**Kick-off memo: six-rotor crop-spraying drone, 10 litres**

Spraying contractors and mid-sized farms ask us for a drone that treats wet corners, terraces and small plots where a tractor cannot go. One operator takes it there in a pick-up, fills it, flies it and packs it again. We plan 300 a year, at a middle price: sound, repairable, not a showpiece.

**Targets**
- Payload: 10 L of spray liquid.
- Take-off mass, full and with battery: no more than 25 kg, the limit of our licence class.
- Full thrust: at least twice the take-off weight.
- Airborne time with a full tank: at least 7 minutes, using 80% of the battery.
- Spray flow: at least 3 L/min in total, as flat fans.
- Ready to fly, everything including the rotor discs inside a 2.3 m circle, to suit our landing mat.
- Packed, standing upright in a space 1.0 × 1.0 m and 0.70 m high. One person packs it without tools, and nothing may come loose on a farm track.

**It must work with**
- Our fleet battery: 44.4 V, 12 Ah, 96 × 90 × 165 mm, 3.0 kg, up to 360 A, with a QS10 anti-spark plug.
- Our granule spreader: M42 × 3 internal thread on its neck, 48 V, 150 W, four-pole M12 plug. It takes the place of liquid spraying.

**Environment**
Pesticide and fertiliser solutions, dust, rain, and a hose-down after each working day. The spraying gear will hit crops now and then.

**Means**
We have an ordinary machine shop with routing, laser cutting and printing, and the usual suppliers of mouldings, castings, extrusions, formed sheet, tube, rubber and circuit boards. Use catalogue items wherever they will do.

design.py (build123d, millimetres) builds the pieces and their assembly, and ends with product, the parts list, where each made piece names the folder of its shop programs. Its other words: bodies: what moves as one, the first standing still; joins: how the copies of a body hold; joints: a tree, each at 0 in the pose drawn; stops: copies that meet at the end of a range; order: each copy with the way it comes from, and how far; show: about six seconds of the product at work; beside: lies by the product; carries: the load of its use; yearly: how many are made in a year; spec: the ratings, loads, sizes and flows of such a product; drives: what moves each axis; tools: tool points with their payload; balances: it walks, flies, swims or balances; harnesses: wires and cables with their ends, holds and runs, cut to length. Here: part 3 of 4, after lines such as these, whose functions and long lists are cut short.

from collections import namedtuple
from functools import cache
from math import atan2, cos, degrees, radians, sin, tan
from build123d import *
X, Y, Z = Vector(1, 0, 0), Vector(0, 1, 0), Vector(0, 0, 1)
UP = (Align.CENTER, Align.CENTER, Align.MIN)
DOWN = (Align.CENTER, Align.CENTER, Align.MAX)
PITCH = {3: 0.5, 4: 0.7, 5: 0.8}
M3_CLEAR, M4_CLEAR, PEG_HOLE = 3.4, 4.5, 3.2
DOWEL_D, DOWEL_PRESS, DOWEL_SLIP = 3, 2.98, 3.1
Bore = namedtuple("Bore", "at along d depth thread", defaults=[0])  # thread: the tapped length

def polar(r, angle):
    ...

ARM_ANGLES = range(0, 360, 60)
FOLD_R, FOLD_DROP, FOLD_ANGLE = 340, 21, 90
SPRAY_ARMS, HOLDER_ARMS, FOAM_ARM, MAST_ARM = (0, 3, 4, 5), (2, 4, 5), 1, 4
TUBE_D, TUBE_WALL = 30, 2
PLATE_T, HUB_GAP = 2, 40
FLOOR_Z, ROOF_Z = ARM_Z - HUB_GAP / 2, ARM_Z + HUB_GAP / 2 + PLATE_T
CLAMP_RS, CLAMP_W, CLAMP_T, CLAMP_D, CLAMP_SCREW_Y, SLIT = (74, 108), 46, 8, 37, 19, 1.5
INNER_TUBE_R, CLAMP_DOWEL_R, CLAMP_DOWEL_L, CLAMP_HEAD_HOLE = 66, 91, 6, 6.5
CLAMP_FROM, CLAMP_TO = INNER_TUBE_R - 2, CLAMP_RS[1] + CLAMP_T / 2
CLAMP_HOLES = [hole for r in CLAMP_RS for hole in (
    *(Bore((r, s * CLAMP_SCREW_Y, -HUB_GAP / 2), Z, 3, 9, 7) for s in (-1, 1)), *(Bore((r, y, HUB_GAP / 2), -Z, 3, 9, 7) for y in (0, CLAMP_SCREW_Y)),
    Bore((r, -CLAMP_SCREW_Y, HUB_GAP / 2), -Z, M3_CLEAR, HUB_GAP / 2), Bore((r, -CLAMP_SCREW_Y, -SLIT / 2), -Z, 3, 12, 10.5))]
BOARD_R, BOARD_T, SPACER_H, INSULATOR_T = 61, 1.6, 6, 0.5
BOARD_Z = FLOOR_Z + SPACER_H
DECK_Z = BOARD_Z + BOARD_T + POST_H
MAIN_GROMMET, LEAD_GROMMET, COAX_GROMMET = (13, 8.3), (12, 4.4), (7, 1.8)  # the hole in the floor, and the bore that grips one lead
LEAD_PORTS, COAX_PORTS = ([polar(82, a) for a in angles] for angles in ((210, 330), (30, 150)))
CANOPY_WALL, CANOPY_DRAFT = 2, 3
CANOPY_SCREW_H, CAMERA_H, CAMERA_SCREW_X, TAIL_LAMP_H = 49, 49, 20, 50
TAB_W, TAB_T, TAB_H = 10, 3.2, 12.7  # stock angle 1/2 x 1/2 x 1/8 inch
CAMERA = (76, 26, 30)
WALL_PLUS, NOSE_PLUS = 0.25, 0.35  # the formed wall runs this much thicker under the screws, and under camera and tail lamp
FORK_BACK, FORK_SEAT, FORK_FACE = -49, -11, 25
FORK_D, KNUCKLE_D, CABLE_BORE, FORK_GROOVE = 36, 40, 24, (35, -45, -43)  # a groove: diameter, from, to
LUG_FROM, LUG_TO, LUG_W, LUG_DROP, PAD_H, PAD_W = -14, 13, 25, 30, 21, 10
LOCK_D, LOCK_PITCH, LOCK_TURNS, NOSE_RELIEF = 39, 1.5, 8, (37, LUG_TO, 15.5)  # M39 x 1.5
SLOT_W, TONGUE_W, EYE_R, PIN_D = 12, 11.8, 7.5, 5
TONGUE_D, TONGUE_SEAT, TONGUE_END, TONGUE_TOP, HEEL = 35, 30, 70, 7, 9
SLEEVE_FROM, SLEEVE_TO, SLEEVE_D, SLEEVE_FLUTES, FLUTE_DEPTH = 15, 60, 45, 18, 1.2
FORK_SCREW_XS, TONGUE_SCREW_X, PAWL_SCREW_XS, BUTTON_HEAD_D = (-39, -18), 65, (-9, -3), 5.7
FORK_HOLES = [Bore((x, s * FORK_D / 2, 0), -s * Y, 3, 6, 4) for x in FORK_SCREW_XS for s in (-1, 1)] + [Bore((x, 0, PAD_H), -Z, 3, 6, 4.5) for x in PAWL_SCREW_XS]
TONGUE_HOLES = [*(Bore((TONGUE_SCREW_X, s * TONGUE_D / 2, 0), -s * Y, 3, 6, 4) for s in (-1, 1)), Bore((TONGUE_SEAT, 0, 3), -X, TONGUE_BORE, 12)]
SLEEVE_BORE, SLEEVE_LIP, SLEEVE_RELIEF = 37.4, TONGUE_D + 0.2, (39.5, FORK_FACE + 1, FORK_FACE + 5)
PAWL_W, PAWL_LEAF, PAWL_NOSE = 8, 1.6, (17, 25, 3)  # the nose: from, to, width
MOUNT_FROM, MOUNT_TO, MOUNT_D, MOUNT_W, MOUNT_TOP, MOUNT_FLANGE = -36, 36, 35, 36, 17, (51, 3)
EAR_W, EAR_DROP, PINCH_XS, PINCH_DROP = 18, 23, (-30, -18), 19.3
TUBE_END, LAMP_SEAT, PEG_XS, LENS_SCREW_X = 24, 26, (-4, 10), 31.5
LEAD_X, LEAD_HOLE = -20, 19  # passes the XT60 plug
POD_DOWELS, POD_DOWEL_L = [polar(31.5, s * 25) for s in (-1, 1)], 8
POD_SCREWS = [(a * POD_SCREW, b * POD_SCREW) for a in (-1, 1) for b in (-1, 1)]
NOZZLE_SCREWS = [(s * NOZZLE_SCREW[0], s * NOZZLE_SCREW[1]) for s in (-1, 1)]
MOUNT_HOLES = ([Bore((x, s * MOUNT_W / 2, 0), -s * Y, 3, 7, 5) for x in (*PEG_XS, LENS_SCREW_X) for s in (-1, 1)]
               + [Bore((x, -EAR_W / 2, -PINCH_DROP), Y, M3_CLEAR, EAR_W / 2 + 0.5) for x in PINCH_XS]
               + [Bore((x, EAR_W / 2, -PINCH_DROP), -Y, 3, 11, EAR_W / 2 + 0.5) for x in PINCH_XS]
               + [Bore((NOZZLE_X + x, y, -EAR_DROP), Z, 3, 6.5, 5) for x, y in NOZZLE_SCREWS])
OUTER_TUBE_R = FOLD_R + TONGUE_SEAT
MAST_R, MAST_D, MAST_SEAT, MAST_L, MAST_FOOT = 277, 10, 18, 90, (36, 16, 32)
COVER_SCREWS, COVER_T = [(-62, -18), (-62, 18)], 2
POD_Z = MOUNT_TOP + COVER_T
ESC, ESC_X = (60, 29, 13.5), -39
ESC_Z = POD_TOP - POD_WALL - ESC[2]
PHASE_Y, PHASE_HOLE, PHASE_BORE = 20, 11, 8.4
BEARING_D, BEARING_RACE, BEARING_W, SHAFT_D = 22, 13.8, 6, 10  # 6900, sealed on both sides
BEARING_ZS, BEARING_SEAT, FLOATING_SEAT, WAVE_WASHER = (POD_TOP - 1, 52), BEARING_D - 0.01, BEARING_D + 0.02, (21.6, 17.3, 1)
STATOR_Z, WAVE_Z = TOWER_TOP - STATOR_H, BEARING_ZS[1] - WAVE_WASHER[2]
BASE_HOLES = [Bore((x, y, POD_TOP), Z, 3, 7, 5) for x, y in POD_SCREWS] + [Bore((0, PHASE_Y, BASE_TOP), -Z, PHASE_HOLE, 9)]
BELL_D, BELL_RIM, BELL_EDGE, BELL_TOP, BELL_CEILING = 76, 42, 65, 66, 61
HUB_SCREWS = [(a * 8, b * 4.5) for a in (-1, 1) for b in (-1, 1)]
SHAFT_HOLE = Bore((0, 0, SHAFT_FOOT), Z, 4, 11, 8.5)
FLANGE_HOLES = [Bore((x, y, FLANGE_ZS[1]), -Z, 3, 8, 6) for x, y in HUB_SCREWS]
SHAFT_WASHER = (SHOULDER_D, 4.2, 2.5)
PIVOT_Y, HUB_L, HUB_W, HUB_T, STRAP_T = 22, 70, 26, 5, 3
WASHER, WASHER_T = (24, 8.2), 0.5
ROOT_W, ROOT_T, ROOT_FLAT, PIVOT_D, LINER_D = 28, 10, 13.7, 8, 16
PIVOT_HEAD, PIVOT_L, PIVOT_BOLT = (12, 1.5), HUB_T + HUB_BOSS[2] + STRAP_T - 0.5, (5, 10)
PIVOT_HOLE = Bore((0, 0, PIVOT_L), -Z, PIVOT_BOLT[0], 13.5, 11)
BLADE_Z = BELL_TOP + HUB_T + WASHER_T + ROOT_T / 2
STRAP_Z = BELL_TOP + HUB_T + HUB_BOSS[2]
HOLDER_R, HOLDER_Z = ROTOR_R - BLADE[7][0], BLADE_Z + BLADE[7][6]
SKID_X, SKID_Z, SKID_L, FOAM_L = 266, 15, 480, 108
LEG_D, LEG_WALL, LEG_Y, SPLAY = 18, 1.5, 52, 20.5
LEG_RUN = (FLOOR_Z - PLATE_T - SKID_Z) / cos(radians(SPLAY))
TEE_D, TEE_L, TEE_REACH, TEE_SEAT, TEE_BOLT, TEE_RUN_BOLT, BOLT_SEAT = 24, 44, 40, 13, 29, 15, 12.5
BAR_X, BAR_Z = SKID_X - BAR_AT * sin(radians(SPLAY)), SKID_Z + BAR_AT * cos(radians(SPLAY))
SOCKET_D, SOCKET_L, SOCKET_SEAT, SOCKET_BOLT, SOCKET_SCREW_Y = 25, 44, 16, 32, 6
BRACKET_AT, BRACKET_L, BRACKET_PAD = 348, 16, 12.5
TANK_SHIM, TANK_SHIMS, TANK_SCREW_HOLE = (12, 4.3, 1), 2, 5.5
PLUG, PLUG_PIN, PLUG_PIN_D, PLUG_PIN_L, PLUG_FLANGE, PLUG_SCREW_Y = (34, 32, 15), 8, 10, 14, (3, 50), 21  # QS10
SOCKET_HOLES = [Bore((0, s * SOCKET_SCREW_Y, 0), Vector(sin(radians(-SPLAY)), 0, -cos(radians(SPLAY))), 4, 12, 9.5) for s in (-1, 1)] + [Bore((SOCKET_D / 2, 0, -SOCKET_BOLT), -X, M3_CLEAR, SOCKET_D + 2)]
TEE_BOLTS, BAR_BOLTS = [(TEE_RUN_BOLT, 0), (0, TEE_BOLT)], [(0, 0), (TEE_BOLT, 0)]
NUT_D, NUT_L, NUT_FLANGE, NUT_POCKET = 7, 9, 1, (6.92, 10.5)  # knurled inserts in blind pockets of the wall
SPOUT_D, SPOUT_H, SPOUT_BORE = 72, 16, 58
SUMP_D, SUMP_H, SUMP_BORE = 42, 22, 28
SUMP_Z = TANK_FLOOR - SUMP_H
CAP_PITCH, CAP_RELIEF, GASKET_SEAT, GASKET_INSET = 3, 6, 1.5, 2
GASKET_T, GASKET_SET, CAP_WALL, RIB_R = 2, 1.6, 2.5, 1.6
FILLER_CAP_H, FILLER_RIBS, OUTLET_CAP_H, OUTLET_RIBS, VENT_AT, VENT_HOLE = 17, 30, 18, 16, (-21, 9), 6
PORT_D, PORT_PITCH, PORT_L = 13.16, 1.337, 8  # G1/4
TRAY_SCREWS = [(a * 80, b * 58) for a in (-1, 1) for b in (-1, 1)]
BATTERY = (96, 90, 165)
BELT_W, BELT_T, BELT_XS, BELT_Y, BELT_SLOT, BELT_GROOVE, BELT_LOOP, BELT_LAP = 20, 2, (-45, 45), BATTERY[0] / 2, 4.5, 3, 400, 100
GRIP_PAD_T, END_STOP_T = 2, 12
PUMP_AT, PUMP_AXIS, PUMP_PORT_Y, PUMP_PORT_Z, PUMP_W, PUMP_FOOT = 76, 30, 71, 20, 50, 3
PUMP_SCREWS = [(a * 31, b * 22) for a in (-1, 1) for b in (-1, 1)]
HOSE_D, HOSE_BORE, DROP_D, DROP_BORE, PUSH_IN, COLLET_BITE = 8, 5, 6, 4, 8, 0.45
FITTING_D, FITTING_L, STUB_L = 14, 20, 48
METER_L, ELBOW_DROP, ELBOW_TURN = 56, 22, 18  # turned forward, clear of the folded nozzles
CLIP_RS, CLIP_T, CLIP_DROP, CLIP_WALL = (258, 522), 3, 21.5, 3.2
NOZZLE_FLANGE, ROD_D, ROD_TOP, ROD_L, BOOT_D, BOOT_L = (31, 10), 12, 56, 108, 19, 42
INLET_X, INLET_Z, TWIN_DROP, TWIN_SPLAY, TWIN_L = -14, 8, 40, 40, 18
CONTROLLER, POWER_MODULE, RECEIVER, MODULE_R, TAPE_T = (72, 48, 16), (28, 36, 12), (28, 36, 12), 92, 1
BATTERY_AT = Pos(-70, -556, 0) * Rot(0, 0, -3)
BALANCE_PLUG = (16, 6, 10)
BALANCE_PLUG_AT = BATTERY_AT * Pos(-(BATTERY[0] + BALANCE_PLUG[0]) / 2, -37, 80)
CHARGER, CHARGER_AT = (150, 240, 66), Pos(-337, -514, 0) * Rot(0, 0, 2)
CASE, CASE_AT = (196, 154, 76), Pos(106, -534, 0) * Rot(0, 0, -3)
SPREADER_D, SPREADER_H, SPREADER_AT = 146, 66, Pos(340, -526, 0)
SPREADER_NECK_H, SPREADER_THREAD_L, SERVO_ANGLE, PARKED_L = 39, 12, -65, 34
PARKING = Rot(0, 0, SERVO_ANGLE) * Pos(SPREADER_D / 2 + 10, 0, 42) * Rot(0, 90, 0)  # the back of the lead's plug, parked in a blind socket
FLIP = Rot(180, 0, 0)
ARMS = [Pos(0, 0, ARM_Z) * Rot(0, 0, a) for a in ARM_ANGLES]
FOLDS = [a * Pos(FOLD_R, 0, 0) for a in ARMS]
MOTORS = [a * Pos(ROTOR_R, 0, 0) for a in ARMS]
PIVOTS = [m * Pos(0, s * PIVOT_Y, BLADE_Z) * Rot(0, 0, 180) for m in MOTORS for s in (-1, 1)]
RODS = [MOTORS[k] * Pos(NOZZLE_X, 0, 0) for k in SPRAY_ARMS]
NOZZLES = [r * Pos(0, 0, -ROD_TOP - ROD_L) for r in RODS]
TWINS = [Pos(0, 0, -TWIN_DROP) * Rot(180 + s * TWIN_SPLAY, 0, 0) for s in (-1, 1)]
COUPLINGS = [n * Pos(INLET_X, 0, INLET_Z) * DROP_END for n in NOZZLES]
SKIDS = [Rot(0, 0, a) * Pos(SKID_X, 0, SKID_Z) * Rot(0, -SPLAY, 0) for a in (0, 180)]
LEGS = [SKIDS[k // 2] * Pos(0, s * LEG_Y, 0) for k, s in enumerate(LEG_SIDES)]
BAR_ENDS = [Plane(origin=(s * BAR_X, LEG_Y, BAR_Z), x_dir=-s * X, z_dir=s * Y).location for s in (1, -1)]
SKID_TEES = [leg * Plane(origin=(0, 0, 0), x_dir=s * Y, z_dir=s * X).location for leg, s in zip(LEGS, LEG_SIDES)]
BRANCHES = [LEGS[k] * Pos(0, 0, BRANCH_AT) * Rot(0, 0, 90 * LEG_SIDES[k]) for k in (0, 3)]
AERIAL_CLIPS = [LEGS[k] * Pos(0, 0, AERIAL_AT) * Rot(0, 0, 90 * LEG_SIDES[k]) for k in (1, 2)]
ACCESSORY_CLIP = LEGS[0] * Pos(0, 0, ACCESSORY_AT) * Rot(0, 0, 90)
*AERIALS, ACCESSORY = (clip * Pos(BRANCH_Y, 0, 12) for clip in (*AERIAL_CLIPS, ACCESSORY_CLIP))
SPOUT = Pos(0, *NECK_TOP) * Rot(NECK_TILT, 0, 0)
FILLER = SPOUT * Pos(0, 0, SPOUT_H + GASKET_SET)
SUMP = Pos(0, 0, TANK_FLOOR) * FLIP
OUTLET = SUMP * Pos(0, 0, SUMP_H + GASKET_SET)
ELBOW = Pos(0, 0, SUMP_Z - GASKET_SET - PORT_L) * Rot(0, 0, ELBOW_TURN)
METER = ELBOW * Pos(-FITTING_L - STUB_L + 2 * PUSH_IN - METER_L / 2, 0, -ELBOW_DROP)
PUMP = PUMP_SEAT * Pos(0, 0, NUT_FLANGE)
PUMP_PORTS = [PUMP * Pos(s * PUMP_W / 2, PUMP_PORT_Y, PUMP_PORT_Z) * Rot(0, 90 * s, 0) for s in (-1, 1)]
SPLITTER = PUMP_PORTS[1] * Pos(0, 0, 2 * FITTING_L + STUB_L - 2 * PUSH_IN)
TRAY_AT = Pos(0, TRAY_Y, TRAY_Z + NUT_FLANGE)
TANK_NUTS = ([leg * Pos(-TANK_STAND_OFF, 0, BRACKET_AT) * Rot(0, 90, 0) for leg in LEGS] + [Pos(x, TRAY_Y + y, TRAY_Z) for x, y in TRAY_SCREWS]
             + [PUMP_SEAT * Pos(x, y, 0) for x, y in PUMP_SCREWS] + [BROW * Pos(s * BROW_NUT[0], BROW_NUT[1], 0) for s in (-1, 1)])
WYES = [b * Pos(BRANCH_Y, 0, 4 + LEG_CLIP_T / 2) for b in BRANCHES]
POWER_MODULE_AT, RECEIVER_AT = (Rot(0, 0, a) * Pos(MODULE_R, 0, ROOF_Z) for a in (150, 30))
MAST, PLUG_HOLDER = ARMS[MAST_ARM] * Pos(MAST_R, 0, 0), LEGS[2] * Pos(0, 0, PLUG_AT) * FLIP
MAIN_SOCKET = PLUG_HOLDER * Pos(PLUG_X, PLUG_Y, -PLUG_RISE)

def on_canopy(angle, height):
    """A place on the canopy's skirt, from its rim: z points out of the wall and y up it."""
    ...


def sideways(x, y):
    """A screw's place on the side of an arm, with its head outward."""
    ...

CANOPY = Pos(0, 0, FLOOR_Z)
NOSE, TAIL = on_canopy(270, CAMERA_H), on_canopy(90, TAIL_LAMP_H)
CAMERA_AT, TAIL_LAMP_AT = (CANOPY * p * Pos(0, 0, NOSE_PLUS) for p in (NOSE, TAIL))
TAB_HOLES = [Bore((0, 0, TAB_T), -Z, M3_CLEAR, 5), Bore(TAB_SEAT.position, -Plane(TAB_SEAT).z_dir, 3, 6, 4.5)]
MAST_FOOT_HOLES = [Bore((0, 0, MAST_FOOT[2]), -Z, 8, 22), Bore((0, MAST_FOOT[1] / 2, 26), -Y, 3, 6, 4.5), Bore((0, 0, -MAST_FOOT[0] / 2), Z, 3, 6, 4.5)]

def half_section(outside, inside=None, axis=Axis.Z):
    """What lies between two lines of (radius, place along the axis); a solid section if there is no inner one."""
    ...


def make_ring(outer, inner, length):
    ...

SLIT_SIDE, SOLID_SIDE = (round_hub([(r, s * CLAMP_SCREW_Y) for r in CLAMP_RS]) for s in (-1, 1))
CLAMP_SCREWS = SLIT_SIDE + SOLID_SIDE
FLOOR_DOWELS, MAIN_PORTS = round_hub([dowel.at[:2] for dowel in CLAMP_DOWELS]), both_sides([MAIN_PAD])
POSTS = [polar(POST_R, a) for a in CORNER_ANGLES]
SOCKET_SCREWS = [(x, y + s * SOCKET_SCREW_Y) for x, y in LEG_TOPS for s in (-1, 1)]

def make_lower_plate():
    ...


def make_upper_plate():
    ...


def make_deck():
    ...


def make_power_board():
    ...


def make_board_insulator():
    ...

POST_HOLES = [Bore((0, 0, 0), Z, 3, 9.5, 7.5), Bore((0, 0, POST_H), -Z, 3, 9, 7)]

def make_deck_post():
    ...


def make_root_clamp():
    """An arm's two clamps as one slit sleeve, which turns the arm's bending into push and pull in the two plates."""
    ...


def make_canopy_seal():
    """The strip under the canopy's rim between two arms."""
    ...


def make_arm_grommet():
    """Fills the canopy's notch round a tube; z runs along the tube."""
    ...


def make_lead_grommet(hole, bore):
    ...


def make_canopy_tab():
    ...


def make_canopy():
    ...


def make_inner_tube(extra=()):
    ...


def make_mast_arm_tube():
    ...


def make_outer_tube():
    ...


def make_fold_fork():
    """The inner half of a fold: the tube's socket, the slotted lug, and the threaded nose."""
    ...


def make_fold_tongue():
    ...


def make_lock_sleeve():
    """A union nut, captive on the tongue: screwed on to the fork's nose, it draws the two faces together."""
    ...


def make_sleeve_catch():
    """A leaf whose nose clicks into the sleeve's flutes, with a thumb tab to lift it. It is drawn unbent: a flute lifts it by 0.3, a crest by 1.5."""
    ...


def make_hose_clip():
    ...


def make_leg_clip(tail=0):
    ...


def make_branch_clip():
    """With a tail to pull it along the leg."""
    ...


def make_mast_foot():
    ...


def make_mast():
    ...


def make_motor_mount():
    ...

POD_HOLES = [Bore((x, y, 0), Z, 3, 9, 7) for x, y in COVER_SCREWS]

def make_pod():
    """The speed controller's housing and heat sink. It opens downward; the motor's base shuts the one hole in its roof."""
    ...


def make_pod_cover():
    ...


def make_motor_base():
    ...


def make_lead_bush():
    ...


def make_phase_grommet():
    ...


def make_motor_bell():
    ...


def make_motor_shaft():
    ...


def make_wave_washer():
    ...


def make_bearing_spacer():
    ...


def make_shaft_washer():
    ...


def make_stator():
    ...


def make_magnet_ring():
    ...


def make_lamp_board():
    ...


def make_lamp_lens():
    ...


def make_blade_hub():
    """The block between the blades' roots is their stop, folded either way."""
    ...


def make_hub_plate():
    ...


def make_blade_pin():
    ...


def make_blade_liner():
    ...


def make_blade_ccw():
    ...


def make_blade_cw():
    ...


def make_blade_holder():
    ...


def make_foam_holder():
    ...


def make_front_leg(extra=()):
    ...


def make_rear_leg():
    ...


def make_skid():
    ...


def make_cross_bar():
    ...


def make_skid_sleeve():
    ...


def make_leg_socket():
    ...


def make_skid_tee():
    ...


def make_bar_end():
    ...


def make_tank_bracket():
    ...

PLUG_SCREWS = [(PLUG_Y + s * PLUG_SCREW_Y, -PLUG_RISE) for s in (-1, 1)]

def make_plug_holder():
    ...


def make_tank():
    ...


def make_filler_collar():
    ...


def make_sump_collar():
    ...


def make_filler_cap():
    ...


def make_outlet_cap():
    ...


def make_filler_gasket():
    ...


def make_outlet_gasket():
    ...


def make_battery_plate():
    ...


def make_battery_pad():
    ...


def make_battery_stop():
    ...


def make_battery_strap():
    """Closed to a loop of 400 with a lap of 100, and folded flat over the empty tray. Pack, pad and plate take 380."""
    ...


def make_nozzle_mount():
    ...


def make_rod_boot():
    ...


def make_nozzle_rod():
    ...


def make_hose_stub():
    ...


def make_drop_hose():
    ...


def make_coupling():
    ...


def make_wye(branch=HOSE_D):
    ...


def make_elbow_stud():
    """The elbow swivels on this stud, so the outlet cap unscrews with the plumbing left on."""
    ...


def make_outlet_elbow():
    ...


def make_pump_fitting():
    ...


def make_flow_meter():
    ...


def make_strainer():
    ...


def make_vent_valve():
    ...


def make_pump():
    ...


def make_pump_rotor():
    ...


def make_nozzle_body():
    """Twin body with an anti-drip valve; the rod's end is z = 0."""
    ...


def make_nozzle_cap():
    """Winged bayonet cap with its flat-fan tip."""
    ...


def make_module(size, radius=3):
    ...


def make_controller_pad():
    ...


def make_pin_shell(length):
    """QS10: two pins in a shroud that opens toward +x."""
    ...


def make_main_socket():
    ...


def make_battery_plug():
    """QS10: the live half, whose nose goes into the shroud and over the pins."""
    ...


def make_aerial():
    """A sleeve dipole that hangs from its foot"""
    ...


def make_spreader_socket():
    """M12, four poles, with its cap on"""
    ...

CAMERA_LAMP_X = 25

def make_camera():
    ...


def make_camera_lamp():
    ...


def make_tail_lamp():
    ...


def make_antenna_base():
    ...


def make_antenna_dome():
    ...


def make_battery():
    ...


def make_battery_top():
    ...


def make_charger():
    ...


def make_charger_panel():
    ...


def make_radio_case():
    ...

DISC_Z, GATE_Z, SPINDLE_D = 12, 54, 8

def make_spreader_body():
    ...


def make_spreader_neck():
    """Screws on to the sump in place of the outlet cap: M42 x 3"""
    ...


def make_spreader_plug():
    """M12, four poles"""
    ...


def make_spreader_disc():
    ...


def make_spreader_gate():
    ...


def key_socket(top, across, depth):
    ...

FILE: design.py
@cache
def make_cap_screw(d, length):
    """ISO 4762"""
    with BuildPart() as screw:
        Cylinder(d / 2, length, align=DOWN)
        Cylinder({3: 5.5, 4: 7}[d] / 2, d, align=UP)
        key_socket(d, {3: 2.5, 4: 3}[d], d / 2)
    return screw.part


@cache
def make_button_screw(d, length):
    """ISO 7380"""
    with BuildPart() as screw:
        revolve(half_section([(d / 2, -length), (d / 2, 0), (0.95 * d, 0), (0.95 * d, 0.1 * d), (0.75 * d, 0.36 * d), (0.45 * d, 0.55 * d)]))
        key_socket(0.55 * d, {3: 2, 4: 2.5}[d], d / 3)
    return screw.part


@cache
def make_blade_bolt():
    """ISO 7380-2, with a flange"""
    d, length = PIVOT_BOLT
    with BuildPart() as screw:
        revolve(half_section([(d / 2, -length), (d / 2, 0), (5.9, 0), (5.9, 1), (4.3, 1), (3.6, 2), (2.2, 2.75)]))
        key_socket(2.75, 3, 1.7)
    return screw.part


@cache
def make_dowel(length):
    """ISO 2338"""
    with BuildPart() as pin:
        Cylinder(DOWEL_D / 2, length, align=UP)
        chamfer(pin.edges().filter_by(GeomType.CIRCLE), 0.3)
    return pin.part


@cache
def make_set_screw(d, length):
    """ISO 4026"""
    with BuildPart() as screw:
        Cylinder(d / 2, length, align=DOWN)
        key_socket(0, d / 2, d / 2)
    return screw.part


@cache
def make_fold_pin():
    """Shoulder screw after ISO 7379: a shoulder of 5 f9, and 8 of M4"""
    with BuildPart() as screw:
        revolve(half_section([(2, -LUG_W - 8), (2, -LUG_W), (PIN_D / 2 - 0.02, -LUG_W), (PIN_D / 2 - 0.02, 0), (4.5, 0), (4.5, 3.5), (4, 4)]))
        key_socket(4, 2.5, 2)
    return screw.part


@cache
def make_lock_nut(d):
    """ISO 10511"""
    across = {3: 5.5, 4: 7}[d]
    with BuildPart() as nut:
        with BuildSketch():
            RegularPolygon(across / 2, 6, major_radius=False)
        extrude(amount=0.8 * d)
        Cylinder(0.47 * across, d + 1, align=UP)
        Hole(d / 2)
    return nut.part


def make_tank_insert():
    with BuildPart() as insert:
        Cylinder(NUT_D / 2, NUT_L, align=DOWN)
        Cylinder(NUT_D / 2 + 1, NUT_FLANGE, align=UP)
        Hole(2)
    return insert.part


if __name__ == "__main__":
    root_clamp, seal, grommet, tab, post = make_root_clamp(), make_canopy_seal(), make_arm_grommet(), make_canopy_tab(), make_deck_post()
    inner_tube, outer_tube, fork, tongue, sleeve, catch = make_inner_tube(), make_outer_tube(), make_fold_fork(), make_fold_tongue(), make_lock_sleeve(), make_sleeve_catch()
    mount, pod, cover, base, bell, shaft, wave_washer = make_motor_mount(), make_pod(), make_pod_cover(), make_motor_base(), make_motor_bell(), make_motor_shaft(), make_wave_washer()
    stator, magnets, esc, lamp_board, lens = make_stator(), make_magnet_ring(), make_module(ESC), make_lamp_board(), make_lamp_lens()
    outer_ring, inner_ring = make_ring(BEARING_D, BEARING_RACE + 0.1, BEARING_W), make_ring(BEARING_RACE, SHAFT_D, BEARING_W)
    hub, hub_strap, blade_ccw, blade_cw, holder = make_blade_hub(), make_hub_plate(), make_blade_ccw(), make_blade_cw(), make_blade_holder()
    blade_washer, retainer, board_spacer = make_ring(*WASHER, WASHER_T), make_shaft_washer(), make_ring(7, PEG_HOLE, SPACER_H)
    front_leg, rear_leg, skid, foam, socket = make_front_leg(), make_rear_leg(), make_skid(), make_skid_sleeve(), make_leg_socket()
    skid_tee, bar_end, bracket, insert, strap = make_skid_tee(), make_bar_end(), make_tank_bracket(), make_tank_insert(), make_battery_strap()
    nozzle_mount, boot, nozzle_rod, nozzle, nozzle_cap = make_nozzle_mount(), make_rod_boot(), make_nozzle_rod(), make_nozzle_body(), make_nozzle_cap()
    hose_clip, leg_clip, stub, drop, coupling, wye = make_hose_clip(), make_leg_clip(), make_hose_stub(), make_drop_hose(), make_coupling(), make_wye()
    fitting, camera_lamp, bearing_spacer, phase_grommet = make_pump_fitting(), make_camera_lamp(), make_bearing_spacer(), make_phase_grommet()
    blade_pin, liner, lead_bush, branch_wye, branch_clip = make_blade_pin(), make_blade_liner(), make_lead_bush(), make_wye(DROP_D), make_branch_clip()
    main_grommet, lead_grommet, coax_grommet = (make_lead_grommet(*size) for size in (MAIN_GROMMET, LEAD_GROMMET, COAX_GROMMET))
    tank_shim, battery_stop, aerial = make_ring(*TANK_SHIM), make_battery_stop(), make_aerial()
    SIDES, OUTWARD = (-1, 1), Plane.YZ.location
    GEAR_BOLTS = [t * Pos(*p) for tees, bolts in ((SKID_TEES, TEE_BOLTS), (BAR_ENDS, BAR_BOLTS)) for t in tees for p in bolts]
    SOCKETS = [leg * Pos(0, 0, LEG_RUN) for leg in LEGS]
    assembly = Compound(children=[
        Pos(0, 0, FLOOR_Z - PLATE_T) * make_lower_plate(),  # Lower plate-1
        Pos(0, 0, ROOF_Z - PLATE_T) * make_upper_plate(),  # Upper plate-1
        Pos(0, 0, DECK_Z) * make_deck(),  # Deck-1
        Pos(0, 0, BOARD_Z) * make_power_board(),  # Power board-1
        *[Pos(x, y, FLOOR_Z) * board_spacer for x, y in POSTS],  # Board spacer
        *[Pos(x, y, BOARD_Z + BOARD_T) * post for x, y in POSTS],  # Deck post
        *[Pos(x, y, FLOOR_Z - PLATE_T) * FLIP * make_button_screw(3, 16) for x, y in POSTS],  # Board screw
        *[Pos(x, y, DECK_Z + PLATE_T) * make_button_screw(3, 8) for x, y in POSTS],  # Deck screw
        Pos(0, 0, FLOOR_Z) * make_board_insulator(),  # Board insulator-1
        *[Pos(x, y, FLOOR_Z - PLATE_T) * main_grommet for x, y in MAIN_PORTS],  # Main lead grommet
        *[Pos(x, y, FLOOR_Z - PLATE_T) * lead_grommet for x, y in LEAD_PORTS],  # Lead grommet
        *[Pos(x, y, FLOOR_Z - PLATE_T) * coax_grommet for x, y in COAX_PORTS],  # Coax grommet
        *[a * root_clamp for a in ARMS],  # Root clamp
        *[Pos(x, y, FLOOR_Z - PLATE_T) * make_dowel(CLAMP_DOWEL_L) for x, y in FLOOR_DOWELS],  # Clamp dowel
        *[Pos(x, y, FLOOR_Z - PLATE_T) * FLIP * make_button_screw(3, 8) for x, y in CLAMP_SCREWS],  # Floor screw
        *[Pos(x, y, ROOF_Z) * make_button_screw(3, 8) for x, y in SOLID_SIDE],  # Roof screw
        *[Pos(x, y, ROOF_Z - PLATE_T) * make_cap_screw(3, 30) for x, y in SLIT_SIDE],  # Clamp screw
        *[CANOPY * Rot(0, 0, a) * seal for a in ARM_ANGLES],  # Canopy seal
        *[Pos(*polar(CLAMP_RS[0], a), ROOF_Z) * make_button_screw(3, 10) for a in ARM_ANGLES],  # Arm keeper screw
        *[a * Pos(CLAMP_TO, 0, 0) * OUTWARD * grommet for a in ARMS],  # Arm grommet
        *[Rot(0, 0, a) * Pos(CLAMP_RS[1], 0, ROOF_Z) * tab for a in ARM_ANGLES],  # Canopy tab
        *[Pos(*polar(CLAMP_RS[1], a), ROOF_Z + TAB_T) * make_button_screw(3, 8) for a in ARM_ANGLES],  # Tab screw
        CANOPY * make_canopy(),  # Canopy-1
        *[CANOPY * on_canopy(a, CANOPY_SCREW_H) * Pos(0, 0, WALL_PLUS) * make_button_screw(3, 6) for a in ARM_ANGLES],  # Canopy screw
        *[a * Pos(INNER_TUBE_R, 0, 0) * inner_tube for k, a in enumerate(ARMS) if k != MAST_ARM],  # Inner tube
        ARMS[MAST_ARM] * Pos(INNER_TUBE_R, 0, 0) * make_mast_arm_tube(),  # Mast arm tube-1
        *[a * Pos(OUTER_TUBE_R, 0, 0) * outer_tube for a in ARMS],  # Outer tube
        *[f * fork for f in FOLDS],  # Fold fork
        *[f * tongue for f in FOLDS],  # Fold tongue
        *[f * sleeve for f in FOLDS],  # Lock sleeve
        *[f * Pos(0, 0, -FOLD_DROP) * sideways(0, LUG_W / 2) * make_fold_pin() for f in FOLDS],  # Fold pin
        *[f * Pos(0, 0, -FOLD_DROP) * sideways(0, -LUG_W / 2) * make_lock_nut(4) for f in FOLDS],  # Fold nut
        *[f * sideways(x, s * FORK_D / 2) * make_button_screw(3, 5) for f in FOLDS for s in SIDES for x in FORK_SCREW_XS],  # Fork screw
        *[f * sideways(TONGUE_SCREW_X, s * TONGUE_D / 2) * make_button_screw(3, 5) for f in FOLDS for s in SIDES],  # Tongue screw
        *[f * Pos(0, 0, PAD_H) * catch for f in FOLDS],  # Sleeve catch
        *[f * Pos(x, 0, PAD_H + PAWL_LEAF) * make_button_screw(3, 5) for f in FOLDS for x in PAWL_SCREW_XS],  # Catch screw
        *[m * mount for m in MOTORS],  # Motor mount
        *[m * Pos(0, 0, -PINCH_DROP) * sideways(x, -EAR_W / 2) * make_cap_screw(3, 16) for m in MOTORS for x in PINCH_XS],  # Pinch screw
        *[m * sideways(x, s * MOUNT_W / 2) * make_button_screw(3, 5) for m in MOTORS for s in SIDES for x in (*PEG_XS, LENS_SCREW_X)],  # Mount screw
        *[m * Pos(x, y, MOUNT_TOP - MOUNT_FLANGE[1]) * make_dowel(POD_DOWEL_L) for m in MOTORS for x, y in POD_DOWELS],  # Pod dowel
        *[m * Pos(0, 0, POD_Z) * pod for m in MOTORS],  # Pod
        *[m * Pos(LEAD_X, 0, POD_Z) * FLIP * lead_bush for m in MOTORS],  # Lead bush
        *[m * Pos(ESC_X, 0, ESC_Z) * esc for m in MOTORS],  # Speed controller
        *[m * Pos(0, 0, MOUNT_TOP) * cover for m in MOTORS],  # Pod cover
        *[m * Pos(x, y, MOUNT_TOP) * FLIP * make_button_screw(3, 8) for m in MOTORS for x, y in COVER_SCREWS],  # Cover screw
        *[m * Pos(x, y, MOUNT_TOP - MOUNT_FLANGE[1]) * FLIP * make_cap_screw(3, 25) for m in MOTORS for x, y in POD_SCREWS],  # Pod screw
        *[m * base for m in MOTORS],  # Motor base
        *[m * Pos(0, PHASE_Y, BEARING_ZS[0]) * phase_grommet for m in MOTORS],  # Phase grommet
        *[m * Pos(0, 0, STATOR_Z) * stator for m in MOTORS],  # Stator
        *[m * Pos(0, 0, STATOR_Z) * magnets for m in MOTORS],  # Magnet ring
        *[m * Pos(0, 0, z) * outer_ring for m in MOTORS for z in BEARING_ZS],  # Bearing outer ring
        *[m * Pos(0, 0, z) * inner_ring for m in MOTORS for z in BEARING_ZS],  # Bearing inner ring
        *[m * bell for m in MOTORS],  # Motor bell
        *[m * shaft for m in MOTORS],  # Motor shaft
        *[m * Pos(0, 0, WAVE_Z) * wave_washer for m in MOTORS],  # Wave washer
        *[m * Pos(0, 0, BEARING_ZS[0] + BEARING_W) * bearing_spacer for m in MOTORS],  # Bearing spacer
        *[m * Pos(0, 0, BEARING_ZS[0]) * FLIP * retainer for m in MOTORS],  # Shaft washer
        *[m * Pos(0, 0, BEARING_ZS[0] - SHAFT_WASHER[2]) * FLIP * make_button_screw(4, 10) for m in MOTORS],  # Shaft screw
        *[m * Pos(LAMP_SEAT, 0, 0) * OUTWARD * lamp_board for m in MOTORS],  # Lamp board
        *[m * Pos(MOUNT_TO, 0, 0) * Rot(0, 90, 0) * lens for m in MOTORS],  # Lamp lens
        *[m * Pos(0, 0, BELL_TOP) * hub for m in MOTORS],  # Blade hub
        *[m * Pos(0, 0, STRAP_Z) * hub_strap for m in MOTORS],  # Hub plate
        *[m * Pos(x, y, STRAP_Z + STRAP_T) * make_button_screw(3, 25) for m in MOTORS for x, y in HUB_SCREWS],  # Hub screw
        *[p * blade_ccw for k, p in enumerate(PIVOTS) if k // 2 % 2 == 0],  # Propeller blade CCW
        *[p * blade_cw for k, p in enumerate(PIVOTS) if k // 2 % 2 == 1],  # Propeller blade CW

        *[p * Pos(0, 0, z) * blade_washer for p in PIVOTS for z in (-ROOT_T / 2 - WASHER_T, ROOT_T / 2)],  # Blade washer
        *[p * liner for p in PIVOTS],  # Blade liner
        *[p * Pos(0, 0, BELL_TOP - BLADE_Z) * blade_pin for p in PIVOTS],  # Blade pin
        *[p * Pos(0, 0, STRAP_Z + STRAP_T - BLADE_Z) * make_blade_bolt() for p in PIVOTS],  # Blade bolt
        *[ARMS[k] * Pos(HOLDER_R, 0, 0) * OUTWARD * holder for k in HOLDER_ARMS],  # Blade holder
        ARMS[FOAM_ARM] * Pos(HOLDER_R, 0, 0) * OUTWARD * make_foam_holder(),  # Foam holder-1
        *[LEGS[k] * Pos(0, 0, TEE_SEAT) * front_leg for k in (0, 3)],  # Front leg
        *[LEGS[k] * Pos(0, 0, TEE_SEAT) * rear_leg for k in (1, 2)],  # Rear leg
        *[s * skid for s in SKIDS],  # Skid
        *[s * sideways(0, end * (SKID_L / 2 - FOAM_L)) * foam for s in SKIDS for end in SIDES],  # Skid sleeve
        *[t * skid_tee for t in SKID_TEES],  # Skid tee
        *[t * bar_end for t in BAR_ENDS],  # Bar end
        Pos(0, LEG_Y, BAR_Z) * make_cross_bar(),  # Cross bar-1
        *[b * Pos(0, 0, BOLT_SEAT) * make_button_screw(3, 30) for b in GEAR_BOLTS],  # Tee screw
        *[b * FLIP * Pos(0, 0, BOLT_SEAT) * make_lock_nut(3) for b in GEAR_BOLTS],  # Tee nut
        *[s * socket for s in SOCKETS],  # Leg socket
        *[s * Pos(SOCKET_D / 2, 0, -SOCKET_BOLT) * Rot(0, 90, 0) * make_button_screw(3, 30) for s in SOCKETS],  # Leg screw
        *[s * Pos(-SOCKET_D / 2, 0, -SOCKET_BOLT) * Rot(0, -90, 0) * make_lock_nut(3) for s in SOCKETS],  # Leg nut
        *[Pos(x, y, FLOOR_Z) * make_button_screw(4, 10) for x, y in SOCKET_SCREWS],  # Socket screw
        *[leg * Pos(0, 0, BRACKET_AT) * bracket for leg in LEGS],  # Tank bracket
        *[leg * Pos(-BRACKET_PAD - n * TANK_SHIM[2], 0, BRACKET_AT) * Rot(0, -90, 0) * tank_shim for leg in LEGS for n in range(TANK_SHIMS)],  # Tank shim
        *[leg * Pos(BRACKET_PAD, 0, BRACKET_AT) * Rot(0, 90, 0) * make_button_screw(4, 35) for leg in LEGS],  # Tank screw
        PLUG_HOLDER * make_plug_holder(),  # Plug holder-1
        MAIN_SOCKET * make_main_socket(),  # Main socket-1
        PLUG_HOLDER * OUTWARD * Pos(0, 0, TEE_D / 2) * make_button_screw(3, 30),  # Holder screw-1
        *[PLUG_HOLDER * OUTWARD * Pos(y, z, TEE_D / 2 + PLUG_FLANGE[0]) * make_button_screw(3, 35) for y, z in PLUG_SCREWS],  # Flange screw
        *[PLUG_HOLDER * OUTWARD * Pos(y, z, -TEE_D / 2) * FLIP * make_lock_nut(3) for y, z in [(0, 0), *PLUG_SCREWS]],  # Holder nut
        make_tank(),  # Tank-1
        SPOUT * make_filler_collar(),  # Filler collar-1
        SUMP * make_sump_collar(),  # Sump collar-1
        *[p * insert for p in TANK_NUTS],  # Tank insert
        FILLER * make_filler_cap(),  # Filler cap-1
        FILLER * Pos(0, 0, -GASKET_T) * make_filler_gasket(),  # Filler gasket-1
        FILLER * Pos(*VENT_AT, CAP_WALL) * make_vent_valve(),  # Vent valve-1
        OUTLET * make_outlet_cap(),  # Outlet cap-1
        OUTLET * Pos(0, 0, -GASKET_T) * make_outlet_gasket(),  # Outlet gasket-1
        Pos(0, 0, SUMP_Z - GASKET_SET) * make_strainer(),  # Strainer-1
        TRAY_AT * make_battery_plate(),  # Battery plate-1
        TRAY_AT * Pos(0, 0, PLATE_T) * make_battery_pad(),  # Battery pad-1
        *[TRAY_AT * Pos(0, 0, PLATE_T) * Rot(0, 0, a) * battery_stop for a in (0, 180)],  # Battery stop
        *[TRAY_AT * Pos(x, y, PLATE_T + END_STOP_T) * make_button_screw(4, 20) for x, y in TRAY_SCREWS],  # Plate screw
        *[TRAY_AT * Pos(x, 0, 0) * strap for x in BELT_XS],  # Battery strap
        ELBOW * make_elbow_stud(),  # Elbow stud-1
        ELBOW * make_outlet_elbow(),  # Outlet elbow-1
        METER * make_flow_meter(),  # Flow meter-1
        *[p * Pos(0, 0, FITTING_L - PUSH_IN) * stub for p in (ELBOW * Pos(0, 0, -ELBOW_DROP) * Rot(0, -90, 0), PUMP_PORTS[1])],  # Hose stub
        PUMP * make_pump(),  # Pump-1
        PUMP * Pos(0, 0, PUMP_AXIS) * make_pump_rotor(),  # Pump rotor-1
        *[PUMP * Pos(x, y, PUMP_FOOT) * make_button_screw(4, 10) for x, y in PUMP_SCREWS],  # Pump screw
        *[p * fitting for p in PUMP_PORTS],  # Pump fitting
        SPLITTER * wye,  # Wye-1
        *[p * branch_wye for p in WYES],  # Branch wye
        *[b * turn * branch_clip for b, turn in zip(BRANCHES, (FLIP, Pos()))],  # Branch clip
        *[c * leg_clip for c in (*AERIAL_CLIPS, ACCESSORY_CLIP)],  # Leg clip
        *[a * aerial for a in AERIALS],  # Aerial
        ACCESSORY * make_spreader_socket(),  # Spreader socket-1
        *[ARMS[k] * Pos(r, 0, 0) * Rot(0, 90, 0) * hose_clip for k in SPRAY_ARMS for r in CLIP_RS],  # Hose clip
        *[r * Pos(0, 0, -EAR_DROP) * nozzle_mount for r in RODS],  # Nozzle mount
        *[r * Pos(x, y, -EAR_DROP - NOZZLE_FLANGE[1]) * FLIP * make_cap_screw(3, 14) for r in RODS for x, y in NOZZLE_SCREWS],  # Nozzle screw
        *[r * Pos(0, 0, -EAR_DROP - NOZZLE_FLANGE[1] - BOOT_L) * boot for r in RODS],  # Rod boot
        *[n * nozzle_rod for n in NOZZLES],  # Nozzle rod
        *[n * nozzle for n in NOZZLES],  # Nozzle body
        *[n * t * Pos(0, 0, TWIN_L) * nozzle_cap for n in NOZZLES for t in TWINS],  # Nozzle cap
        *[n * Pos(INLET_X, 0, INLET_Z) * drop for n in NOZZLES],  # Drop hose
        *[r * coupling for r in COUPLINGS],  # Hose coupling
        MAST * make_mast_foot(),  # Mast foot-1
        *[MAST * p * make_set_screw(3, 3) for p in (Pos(0, 0, 26) * sideways(0, MAST_D / 2 + 3), Pos(0, 0, -TUBE_D / 2 - 3) * FLIP)],  # Mast screw
        MAST * Pos(0, 0, MAST_SEAT) * make_mast(),  # Mast-1
        MAST * Pos(0, 0, MAST_SEAT + MAST_L) * make_antenna_base(),  # Antenna base-1
        MAST * Pos(0, 0, MAST_SEAT + MAST_L) * make_antenna_dome(),  # Antenna dome-1
        Pos(0, 0, DECK_Z + PLATE_T) * make_controller_pad(),  # Controller pad-1
        Pos(0, 0, DECK_Z + PLATE_T + TAPE_T) * make_module(CONTROLLER),  # Flight controller-1
        POWER_MODULE_AT * make_module(POWER_MODULE),  # Power module-1
        RECEIVER_AT * make_module(RECEIVER),  # Receiver-1
        CAMERA_AT * make_camera(),  # Camera-1
        *[CAMERA_AT * Pos(s * CAMERA_LAMP_X, 0, CAMERA[2] - 3) * camera_lamp for s in SIDES],  # Camera lamp
        *[CANOPY * NOSE * Pos(s * CAMERA_SCREW_X, 0, -CANOPY_WALL) * FLIP * make_button_screw(3, 8) for s in SIDES],  # Camera screw
        TAIL_LAMP_AT * make_tail_lamp(),  # Tail lamp-1
        BATTERY_AT * make_battery(),  # Battery-1
        BATTERY_AT * Pos(0, -10, BATTERY[2]) * make_battery_top(),  # Battery top-1
        CHARGER_AT * make_charger(),  # Charger-1
        CHARGER_AT * make_charger_panel(),  # Charger panel-1
        BATTERY_AT * Pos(-(BATTERY[0] + PLUG[2]) / 2, 26, 112) * Rot(0, 90, 0) * make_battery_plug(),  # Battery plug-1
        BALANCE_PLUG_AT * make_module(BALANCE_PLUG, 1.5),  # Balance plug-1
        CHARGER_AT * Pos(-48, -237, PLUG[2] / 2) * Rot(0, 0, -90) * make_pin_shell(50),  # Charger plug-1
        CASE_AT * make_radio_case(),  # Radio case-1
        SPREADER_AT * make_spreader_body(),  # Spreader-1
        SPREADER_AT * Pos(0, 0, SPREADER_H) * make_spreader_neck(),  # Spreader neck-1
        SPREADER_AT * PARKING * make_spreader_plug(),  # Spreader plug-1
        SPREADER_AT * Pos(0, 0, DISC_Z) * make_spreader_disc(),  # Spreader disc-1
        SPREADER_AT * Pos(0, 0, GATE_Z + 0.1) * make_spreader_gate(),  # Spreader gate-1
    ])


# ---------------------------------------------------------------- the product

def made(folder, material, finish, **more):
    return {"folder": folder, "material": material, "finish": finish, **more}


def unit(name, grams, finish, material="ABS", **more):
    return {"bought": name, "grams": grams, "finish": finish, "material": material, **more}


def thread(male, d, pitch, start, end):
    return {"male": male, "d": d, "pitch": pitch, "from": list(start), "to": list(end)}


def tapped(holes):
    return [thread(False, h.d, PITCH[h.d], Vector(h.at), Vector(h.at) + h.along * h.thread) for h in holes if h.thread]


def at(place, x=0, y=0, z=0):
    return [round(v, 3) for v in (place * Pos(x, y, z)).position]


def way(place, x=0, y=0, z=0):
    return [round(v, 6) for v in ((place * Pos(x, y, z)).position - place.position).normalized()]


def of(name, k=0, count=1):
    """The copies of a piece that belong to arm, leg or rod k."""
    return [f"{name}-{k * count + i + 1}" for i in range(count)]


def one(name, k=0):
    return f"{name}-{k + 1}"


def root_tube(k):
    return "Mast arm tube-1" if k == MAST_ARM else one("Inner tube", k - (k > MAST_ARM))


def blades(k):
    return of("Propeller blade CW" if k % 2 else "Propeller blade CCW", k // 2, 2)


HOLDERS = {FOAM_ARM: "Foam holder-1", **{k: one("Blade holder", i) for i, k in enumerate(HOLDER_ARMS)}}
LEG_NAMES = ["Front leg-1", "Rear leg-1", "Rear leg-2", "Front leg-2"]
FLOOR_GROMMETS = [copy for name in ("Main lead grommet", "Lead grommet", "Coax grommet") for copy in of(name, 0, 2)]
CLIPPED = [("Leg clip-1", 1, "Aerial-1"), ("Leg clip-2", 2, "Aerial-2"), ("Leg clip-3", 0, "Spreader socket-1")]  # clip, leg, what it holds
CARBON = "carbon fibre"  # under an outer ply of glass, with its cut edges sealed
LAMINATE = "phenolic laminate"
NYLON = "PA6-GF30"
ALLOY, PROFILE, ANODISED, BLACK = "aluminium 6061-T6", "aluminium 6063-T6", "black anodised", "black plastic"
HARD_ALLOY, SHAFT_STEEL, NATURAL = "aluminium 7075-T6", "stainless steel 303", "#e9eae4 plastic"
MOTOR = "frameless outrunner motor 6215, 180 rpm/V, 44.4 V, 700 W, peak 2500 W"
PUMP_UNIT = "diaphragm pump with brushless motor and controller, 48 V 60 W, 5 L/min, 3.5 bar"
PACK = "lithium polymer pack 12S 44.4 V 12 Ah 30C with protection and thermistor, QS10 lead"
ELBOW_UNIT = "swivel push-in elbow G1/4 to 8"
CHARGER_UNIT = "two-channel balance charger 230 V 1080 W"
SPREADER_UNIT = "granule spreader 48 V 150 W with disc motor and gate servo"
CAMERA_UNIT = "nose camera with two lamps 12 V 5 W"
ANTENNA_UNIT = "satellite antenna with compass 5 V 0.5 W"

pieces = {
    "Lower plate": made("lower_plate", LAMINATE, BLACK),
    "Upper plate": made("upper_plate", LAMINATE, BLACK),
    "Deck": made("deck", LAMINATE, BLACK),
    "Power board": made("power_board", "FR4", BLACK),
    "Board insulator": made("board_insulator", "PC", BLACK),
    "Deck post": made("deck_post", ALLOY, "aluminium", threads=tapped(POST_HOLES)),
    "Root clamp": made("root_clamp", ALLOY, "aluminium", threads=tapped(CLAMP_HOLES)),
    "Canopy seal": made("canopy_seal", "foam", "black foam"),
    "Arm grommet": made("arm_grommet", "rubber EPDM", "black rubber"),
    "Canopy tab": made("canopy_tab", PROFILE, "aluminium", threads=tapped(TAB_HOLES)),
    "Canopy": made("canopy", "ASA", "#f4511e plastic"),
    "Inner tube": made("inner_tube", CARBON, BLACK),
    "Mast arm tube": made("mast_arm_tube", CARBON, BLACK),
    "Outer tube": made("outer_tube", CARBON, BLACK),
    "Fold fork": made("fold_fork", ALLOY, ANODISED, threads=[thread(True, LOCK_D, LOCK_PITCH, X * FORK_FACE, X * NOSE_RELIEF[2]), *tapped(FORK_HOLES)]),  # laser-marked on top: HOLD ARM, THEN LOOSEN
    "Fold tongue": made("fold_tongue", HARD_ALLOY, ANODISED, threads=tapped(TONGUE_HOLES)),
    "Lock sleeve": made("lock_sleeve", ALLOY, ANODISED, threads=[thread(False, LOCK_D, LOCK_PITCH, X * SLEEVE_FROM, X * SLEEVE_RELIEF[1])]),
    "Sleeve catch": made("sleeve_catch", "acetal (POM)", BLACK, flexible=True),
    "Motor mount": made("motor_mount", ALLOY, ANODISED, threads=tapped(MOUNT_HOLES)),
    "Pod": made("pod", ALLOY, ANODISED, threads=tapped(POD_HOLES)),
    "Pod cover": made("pod_cover", ALLOY, ANODISED),
    "Motor base": made("motor_base", ALLOY, ANODISED, threads=tapped(BASE_HOLES)),
    "Motor bell": made("motor_bell", ALLOY, ANODISED),
    "Motor shaft": made("motor_shaft", SHAFT_STEEL, "stainless steel", threads=tapped([SHAFT_HOLE, *FLANGE_HOLES])),
    "Bearing spacer": made("bearing_spacer", SHAFT_STEEL, "stainless steel"),
    "Shaft washer": made("shaft_washer", SHAFT_STEEL, "stainless steel"),
    "Lamp board": made("lamp_board", "FR4", "white plastic"),
    "Lamp lens": made("lamp_lens", "PC", "clear"),
    "Blade hub": made("blade_hub", ALLOY, "aluminium"),
    "Blade pin": made("blade_pin", SHAFT_STEEL, "stainless steel", threads=tapped([PIVOT_HOLE])),
    "Blade liner": made("blade_liner", HARD_ALLOY, "aluminium"),
    "Hub plate": made("hub_plate", ALLOY, "aluminium"),
    "Propeller blade CCW": made("blade_ccw", NYLON, "#3a3a3c plastic"),
    "Propeller blade CW": made("blade_cw", NYLON, "#3a3a3c plastic"),
    "Blade holder": made("blade_holder", "TPU", "black rubber"),
    "Foam holder": made("foam_holder", "foam", "black foam"),
    "Front leg": made("front_leg", ALLOY, ANODISED),
    "Rear leg": made("rear_leg", ALLOY, ANODISED),
    "Skid": made("skid", ALLOY, ANODISED),
    "Cross bar": made("cross_bar", ALLOY, ANODISED),
    "Skid sleeve": made("skid_sleeve", "foam", "#333333 foam"),
    "Skid tee": made("skid_tee", NYLON, BLACK),
    "Bar end": made("bar_end", ALLOY, ANODISED),
    "Leg socket": made("leg_socket", ALLOY, ANODISED, threads=tapped(SOCKET_HOLES)),
    "Tank bracket": made("tank_bracket", ALLOY, ANODISED),
    "Plug holder": made("plug_holder", "acetal (POM)", BLACK),
    "Tank": made("tank", "HDPE", NATURAL),
    "Filler collar": made("filler_collar", "HDPE", NATURAL, threads=[thread(True, SPOUT_D, CAP_PITCH, Z * 0, Z * SPOUT_H)]),
    "Sump collar": made("sump_collar", "HDPE", NATURAL, threads=[thread(True, SUMP_D, CAP_PITCH, Z * 0, Z * SUMP_H)]),
    "Filler cap": made("filler_cap", "PP", "#0a55d8 plastic", threads=[thread(False, SPOUT_D, CAP_PITCH, Z * (CAP_WALL - FILLER_CAP_H), Z * -CAP_RELIEF)]),
    "Outlet cap": made("outlet_cap", "PP", BLACK, threads=[thread(False, SUMP_D, CAP_PITCH, Z * (CAP_WALL - OUTLET_CAP_H), Z * -CAP_RELIEF), thread(False, PORT_D, PORT_PITCH, Z * PORT_L, Z * 0)]),
    "Filler gasket": made("filler_gasket", "silicone", "white rubber"),
    "Outlet gasket": made("outlet_gasket", "silicone", "white rubber"),
    "Battery plate": made("battery_plate", LAMINATE, BLACK),
    "Battery pad": made("battery_pad", "rubber EPDM", "black rubber"),
    "Battery stop": made("battery_stop", "acetal (POM)", BLACK),
    "Hose stub": made("hose_stub", "TPU", "clear"),
    "Hose clip": made("hose_clip", "rubber EPDM", "black rubber"),
    "Leg clip": made("leg_clip", "rubber EPDM", "black rubber"),
    "Branch clip": made("branch_clip", "rubber EPDM", "black rubber"),
    "Nozzle mount": made("nozzle_mount", "acetal (POM)", BLACK),
    "Rod boot": made("rod_boot", "silicone", "black rubber"),
    "Nozzle rod": made("nozzle_rod", LAMINATE, BLACK),
    "Mast foot": made("mast_foot", ALLOY, ANODISED, threads=tapped(MAST_FOOT_HOLES)),
    "Mast": made("mast", LAMINATE, BLACK),
    "Controller pad": made("controller_pad", "foam", "grey foam"),
    "Stator": unit(MOTOR, 175, "copper", "electrical steel M270-35A"),
    "Magnet ring": unit(MOTOR, 90, "steel", "mild steel S235"),
    "Speed controller": unit("caseless field-oriented speed controller 12S 80 A peak with 5 V lamp output, potted", 45, BLACK),
    "Bearing outer ring": {"bought": "BEARING 6900"},
    "Bearing inner ring": {"bought": "BEARING 6900"},
    "Wave washer": unit("bearing wave washer for a 22 bore, free length 2, 40 N at 1", 0.3, "stainless steel", "stainless spring steel 301"),
    "Blade washer": unit("nylon shim washer 8.2 x 24 x 0.5", 0.2, "white plastic", "PA6"),
    "Blade bolt": unit("flanged button screw M5 x 10", 2.7, "stainless steel", "stainless steel 304", threads=[thread(True, PIVOT_BOLT[0], PITCH[PIVOT_BOLT[0]], Z * 0, Z * -PIVOT_BOLT[1])]),
    "Tongue screw": {"bought": "ISO7380 M3x5", "finish": "blackened steel"},
    "Fold pin": unit("shoulder screw 5 x 25, M4", 6.4, "stainless steel", "stainless steel 304", threads=[thread(True, 4, PITCH[4], Z * -LUG_W, Z * (-LUG_W - 8))]),
    "Board spacer": unit("nylon spacer 3.2 x 7 x 6", 0.2, "white plastic", "PA6"),
    "Lead bush": unit("nylon cable bush for a 19 hole", 0.1, BLACK, "PA6"),
    "Phase grommet": unit("rubber grommet for an 11 hole", 0.2, "black rubber", "silicone"),
    "Main lead grommet": unit("sealing grommet for a 13 hole and one AWG4 lead", 0.8, "black rubber", "rubber EPDM"),
    "Lead grommet": unit("slit sealing grommet for a 12 hole and a 4.5 lead", 0.9, "black rubber", "rubber EPDM"),
    "Coax grommet": unit("slit sealing grommet for a 7 hole and a 1.8 coax", 0.4, "black rubber", "rubber EPDM"),
    "Tank insert": unit("flanged heat-set insert M4, knurled", 2.4, "brass", "brass C360", threads=[thread(False, 4, PITCH[4], Z * NUT_FLANGE, Z * -NUT_L)]),
    "Tank shim": unit("washer ISO 7093 M4, 12 x 1, as a shim", 0.8, "stainless steel", "stainless steel 304"),
    "Vent valve": unit("push-in umbrella vent valve 14", 0.6, "grey rubber", "silicone"),
    "Strainer": unit("tank strainer 28 x 30, 50 mesh", 4, "white plastic", "PP"),
    "Battery strap": unit("hook-and-loop strap 20 x 500", 12, "black fabric", "fabric"),
    "Elbow stud": unit(ELBOW_UNIT, 5, BLACK, "acetal (POM)", threads=[thread(True, PORT_D, PORT_PITCH, Z * 0, Z * (PORT_L - 1))]),
    "Outlet elbow": unit(ELBOW_UNIT, 9, BLACK, "acetal (POM)"),
    "Pump fitting": unit("push-in fitting G1/4 to 8", 18, "brass", "brass C360", threads=[thread(True, PORT_D, PORT_PITCH, Z * 0, Z * (1 - PORT_L))]),
    "Flow meter": unit("turbine flow meter 5 V, push-in 8", 28, BLACK, "acetal (POM)"),
    "Pump": unit(PUMP_UNIT, 288, BLACK, NYLON, threads=[thread(False, PORT_D, PORT_PITCH, (s * PUMP_W / 2, PUMP_PORT_Y, PUMP_PORT_Z), (s * (PUMP_W / 2 - PORT_L), PUMP_PORT_Y, PUMP_PORT_Z)) for s in (-1, 1)]),
    "Pump rotor": unit(PUMP_UNIT, 100, "steel", "stainless steel 304"),
    "Wye": unit("push-in Y fitting 8", 10, BLACK, "acetal (POM)"),
    "Branch wye": unit("push-in reducing Y fitting 8 to 6", 10, BLACK, "acetal (POM)"),
    "Hose coupling": unit("push-in coupling 6", 4, BLACK, "acetal (POM)"),
    "Drop hose": unit("PU hose 6 x 4", 1.4, "#dfe6dc plastic", "TPU", tube=DROP_D),
    "Nozzle body": unit("twin nozzle body with anti-drip valve, push-in 6", 36, BLACK, NYLON),
    "Nozzle cap": unit("bayonet cap with flat-fan tip 110-015", 5, "#10a878 plastic", "acetal (POM)"),
    "Main socket": unit("flanged anti-spark socket QS10, 160 A, 380 A for seconds", 40, BLACK, "PA6-GF30 V0"),
    "Spreader socket": unit("sealed M12 cable socket with cap, 4 poles, 63 V 4 A", 15, BLACK, NYLON),
    "Aerial": unit("dipole aerial 2.4 GHz with coax lead", 10, BLACK),
    "Flight controller": unit("flight controller 5 V 3 W with three inertial sensors and two barometers", 87, "dark grey plastic", ALLOY),
    "Power module": unit("power module 20 to 90 V in, 5 V 3 A and 12 V 1 A", 32, BLACK),
    "Receiver": unit("radio and video receiver 2.4 GHz 12 V 2 W", 24, BLACK),
    "Antenna base": unit(ANTENNA_UNIT, 22, BLACK),
    "Antenna dome": unit(ANTENNA_UNIT, 14, "white plastic"),
    "Camera": unit(CAMERA_UNIT, 48, BLACK, threads=tapped([Bore((s * CAMERA_SCREW_X, 0, 0), Z, 3, 8, 7) for s in (-1, 1)])),
    "Camera lamp": unit(CAMERA_UNIT, 1, "white plastic", "PC"),
    "Tail lamp": unit("status lamp 5 V 0.5 W", 5, "clear", "PC"),
    "Battery": unit(PACK, 2950, BLACK),
    "Battery top": unit(PACK, 30, "#e8c91c plastic"),
    "Charger": unit(CHARGER_UNIT, 2600, "#2a2a2a plastic"),
    "Charger panel": unit(CHARGER_UNIT, 400, "#7d8180 plastic"),
    "Battery plug": unit(PACK, 30, "dark grey plastic"),
    "Balance plug": unit(PACK, 1, "white plastic", "PA6"),
    "Charger plug": unit(CHARGER_UNIT, 30, "dark grey plastic"),
    "Radio case": unit("radio transmitter in its zipped case", 800, "#1b1d22 plastic"),
    "Spreader": unit(SPREADER_UNIT, 1700, BLACK),
    "Spreader neck": unit(SPREADER_UNIT, 60, "#dfe8c0 plastic", "PP", threads=[thread(False, SUMP_D, CAP_PITCH, Z * SPREADER_NECK_H, Z * (SPREADER_NECK_H - SPREADER_THREAD_L))]),
    "Spreader plug": unit(SPREADER_UNIT, 12, "dark grey plastic", NYLON),
    "Spreader disc": unit(SPREADER_UNIT, 100, "dark grey plastic", NYLON),
    "Spreader gate": unit(SPREADER_UNIT, 40, BLACK, NYLON),
    **{name: {"bought": size, "finish": "stainless steel"} for size, names in {
        "ISO7380 M3x5": ["Fork screw", "Mount screw", "Catch screw"], "ISO7380 M3x6": ["Canopy screw"],
        "ISO7380 M3x8": ["Deck screw", "Floor screw", "Roof screw", "Tab screw", "Cover screw", "Camera screw"], "ISO7380 M3x10": ["Arm keeper screw"],
        "ISO7380 M3x16": ["Board screw"], "ISO7380 M3x25": ["Hub screw"], "ISO7380 M3x30": ["Tee screw", "Leg screw", "Holder screw"], "ISO7380 M3x35": ["Flange screw"],
        "ISO7380 M4x10": ["Shaft screw", "Socket screw", "Pump screw"], "ISO7380 M4x20": ["Plate screw"], "ISO7380 M4x35": ["Tank screw"],
        "ISO4762 M3x14": ["Nozzle screw"], "ISO4762 M3x16": ["Pinch screw"], "ISO4762 M3x25": ["Pod screw"], "ISO4762 M3x30": ["Clamp screw"],
        "ISO4026 M3x3": ["Mast screw"], "ISO2338 3x6": ["Clamp dowel"], "ISO2338 3x8": ["Pod dowel"],
        "ISO10511 M3": ["Tee nut", "Leg nut", "Holder nut"], "ISO10511 M4": ["Fold nut"]}.items() for name in names},
}

UNLOCKED, HOLDER_OFF, CHARGER_OFF = LOCK_TURNS * 360, 1000, 200
bodies = {"frame": [], "charger": ["Charger-1", "Charger panel-1", "Charger plug-1"], "pump rotor": ["Pump rotor-1"], "spreader disc": ["Spreader disc-1"], "spreader gate": ["Spreader gate-1"],
          "filler cap": ["Filler cap-1", "Filler gasket-1", "Vent valve-1"]}
joints = [
    {"name": "pump", "type": "hinge", "on": "frame", "moves": "pump rotor", "at": at(PUMP, z=PUMP_AXIS), "axis": way(PUMP, y=1)},
    {"name": "filler", "type": "screw", "on": "frame", "moves": "filler cap", "at": at(FILLER), "axis": way(FILLER, z=1), "pitch": CAP_PITCH, "range": [0, 1620], "comes_out": True},
    {"name": "spreader disc", "type": "hinge", "on": "frame", "moves": "spreader disc", "at": at(SPREADER_AT, z=DISC_Z), "axis": list(Z)},
    {"name": "spreader gate", "type": "hinge", "on": "frame", "moves": "spreader gate", "at": at(SPREADER_AT, z=GATE_Z), "axis": list(Z), "range": [0, 60]},
    {"name": "charger", "type": "slide", "on": "frame", "moves": "charger", "at": at(CHARGER_AT), "axis": list(-X), "range": [0, CHARGER_OFF], "loose": True},
]
drives = [
    {"joint": "pump", "by": ["Pump-1", "Pump rotor-1"], "rated": 0.16, "peak": 0.3, "speed": 18000},
    {"joint": "spreader disc", "by": ["Spreader-1", "Spreader disc-1"], "rated": 0.8, "peak": 1.4, "speed": 6000},
    {"joint": "spreader gate", "by": ["Spreader-1", "Spreader gate-1"], "rated": 0.8, "peak": 1.5, "speed": 300},
]
stops = []
joins = [
    ["Filler collar-1", "Tank-1", "weld"], ["Sump collar-1", "Tank-1", "weld"],  # spin welds
    *[[insert, "Tank-1", "press"] for insert in of("Tank insert", 0, len(TANK_NUTS))],  # set in hot, not moulded in
    ["Vent valve-1", "Filler cap-1", "snap"], *[[grommet, "Lower plate-1", "snap"] for grommet in FLOOR_GROMMETS],
    # A hose is held by the toothed collet of its push-in fitting and sealed by its O-ring
    ["Hose stub-1", "Outlet elbow-1", "press"], ["Hose stub-1", "Flow meter-1", "press"], ["Hose stub-2", "Pump fitting-2", "press"], ["Hose stub-2", "Wye-1", "press"],
    # Clips, sleeves and arm grommets are stretched over what they grip
    *[join for k in (0, 1) for join in ([one("Branch clip", k), one("Front leg", k), "press"], [one("Branch wye", k), one("Branch clip", k), "press"])],
    *[join for clip, k, held in CLIPPED for join in ([clip, LEG_NAMES[k], "press"], [held, clip, "press"])],
    *[[foam, one("Skid", k), "press"] for k in (0, 1) for foam in of("Skid sleeve", k, 2)],
    *[[strap, "Battery plate-1", "tie"] for strap in of("Battery strap", 0, 2)],  # threaded through two slots and closed on itself
    ["Antenna base-1", "Mast-1", "glue"], ["Tail lamp-1", "Canopy-1", "glue"],
    # These and the canopy's seals are on double-sided tape
    ["Controller pad-1", "Deck-1", "glue"], ["Flight controller-1", "Controller pad-1", "glue"], ["Power module-1", "Upper plate-1", "glue"], ["Receiver-1", "Upper plate-1", "glue"],
    ["Board insulator-1", "Lower plate-1", "glue"], ["Battery pad-1", "Battery plate-1", "glue"],
]
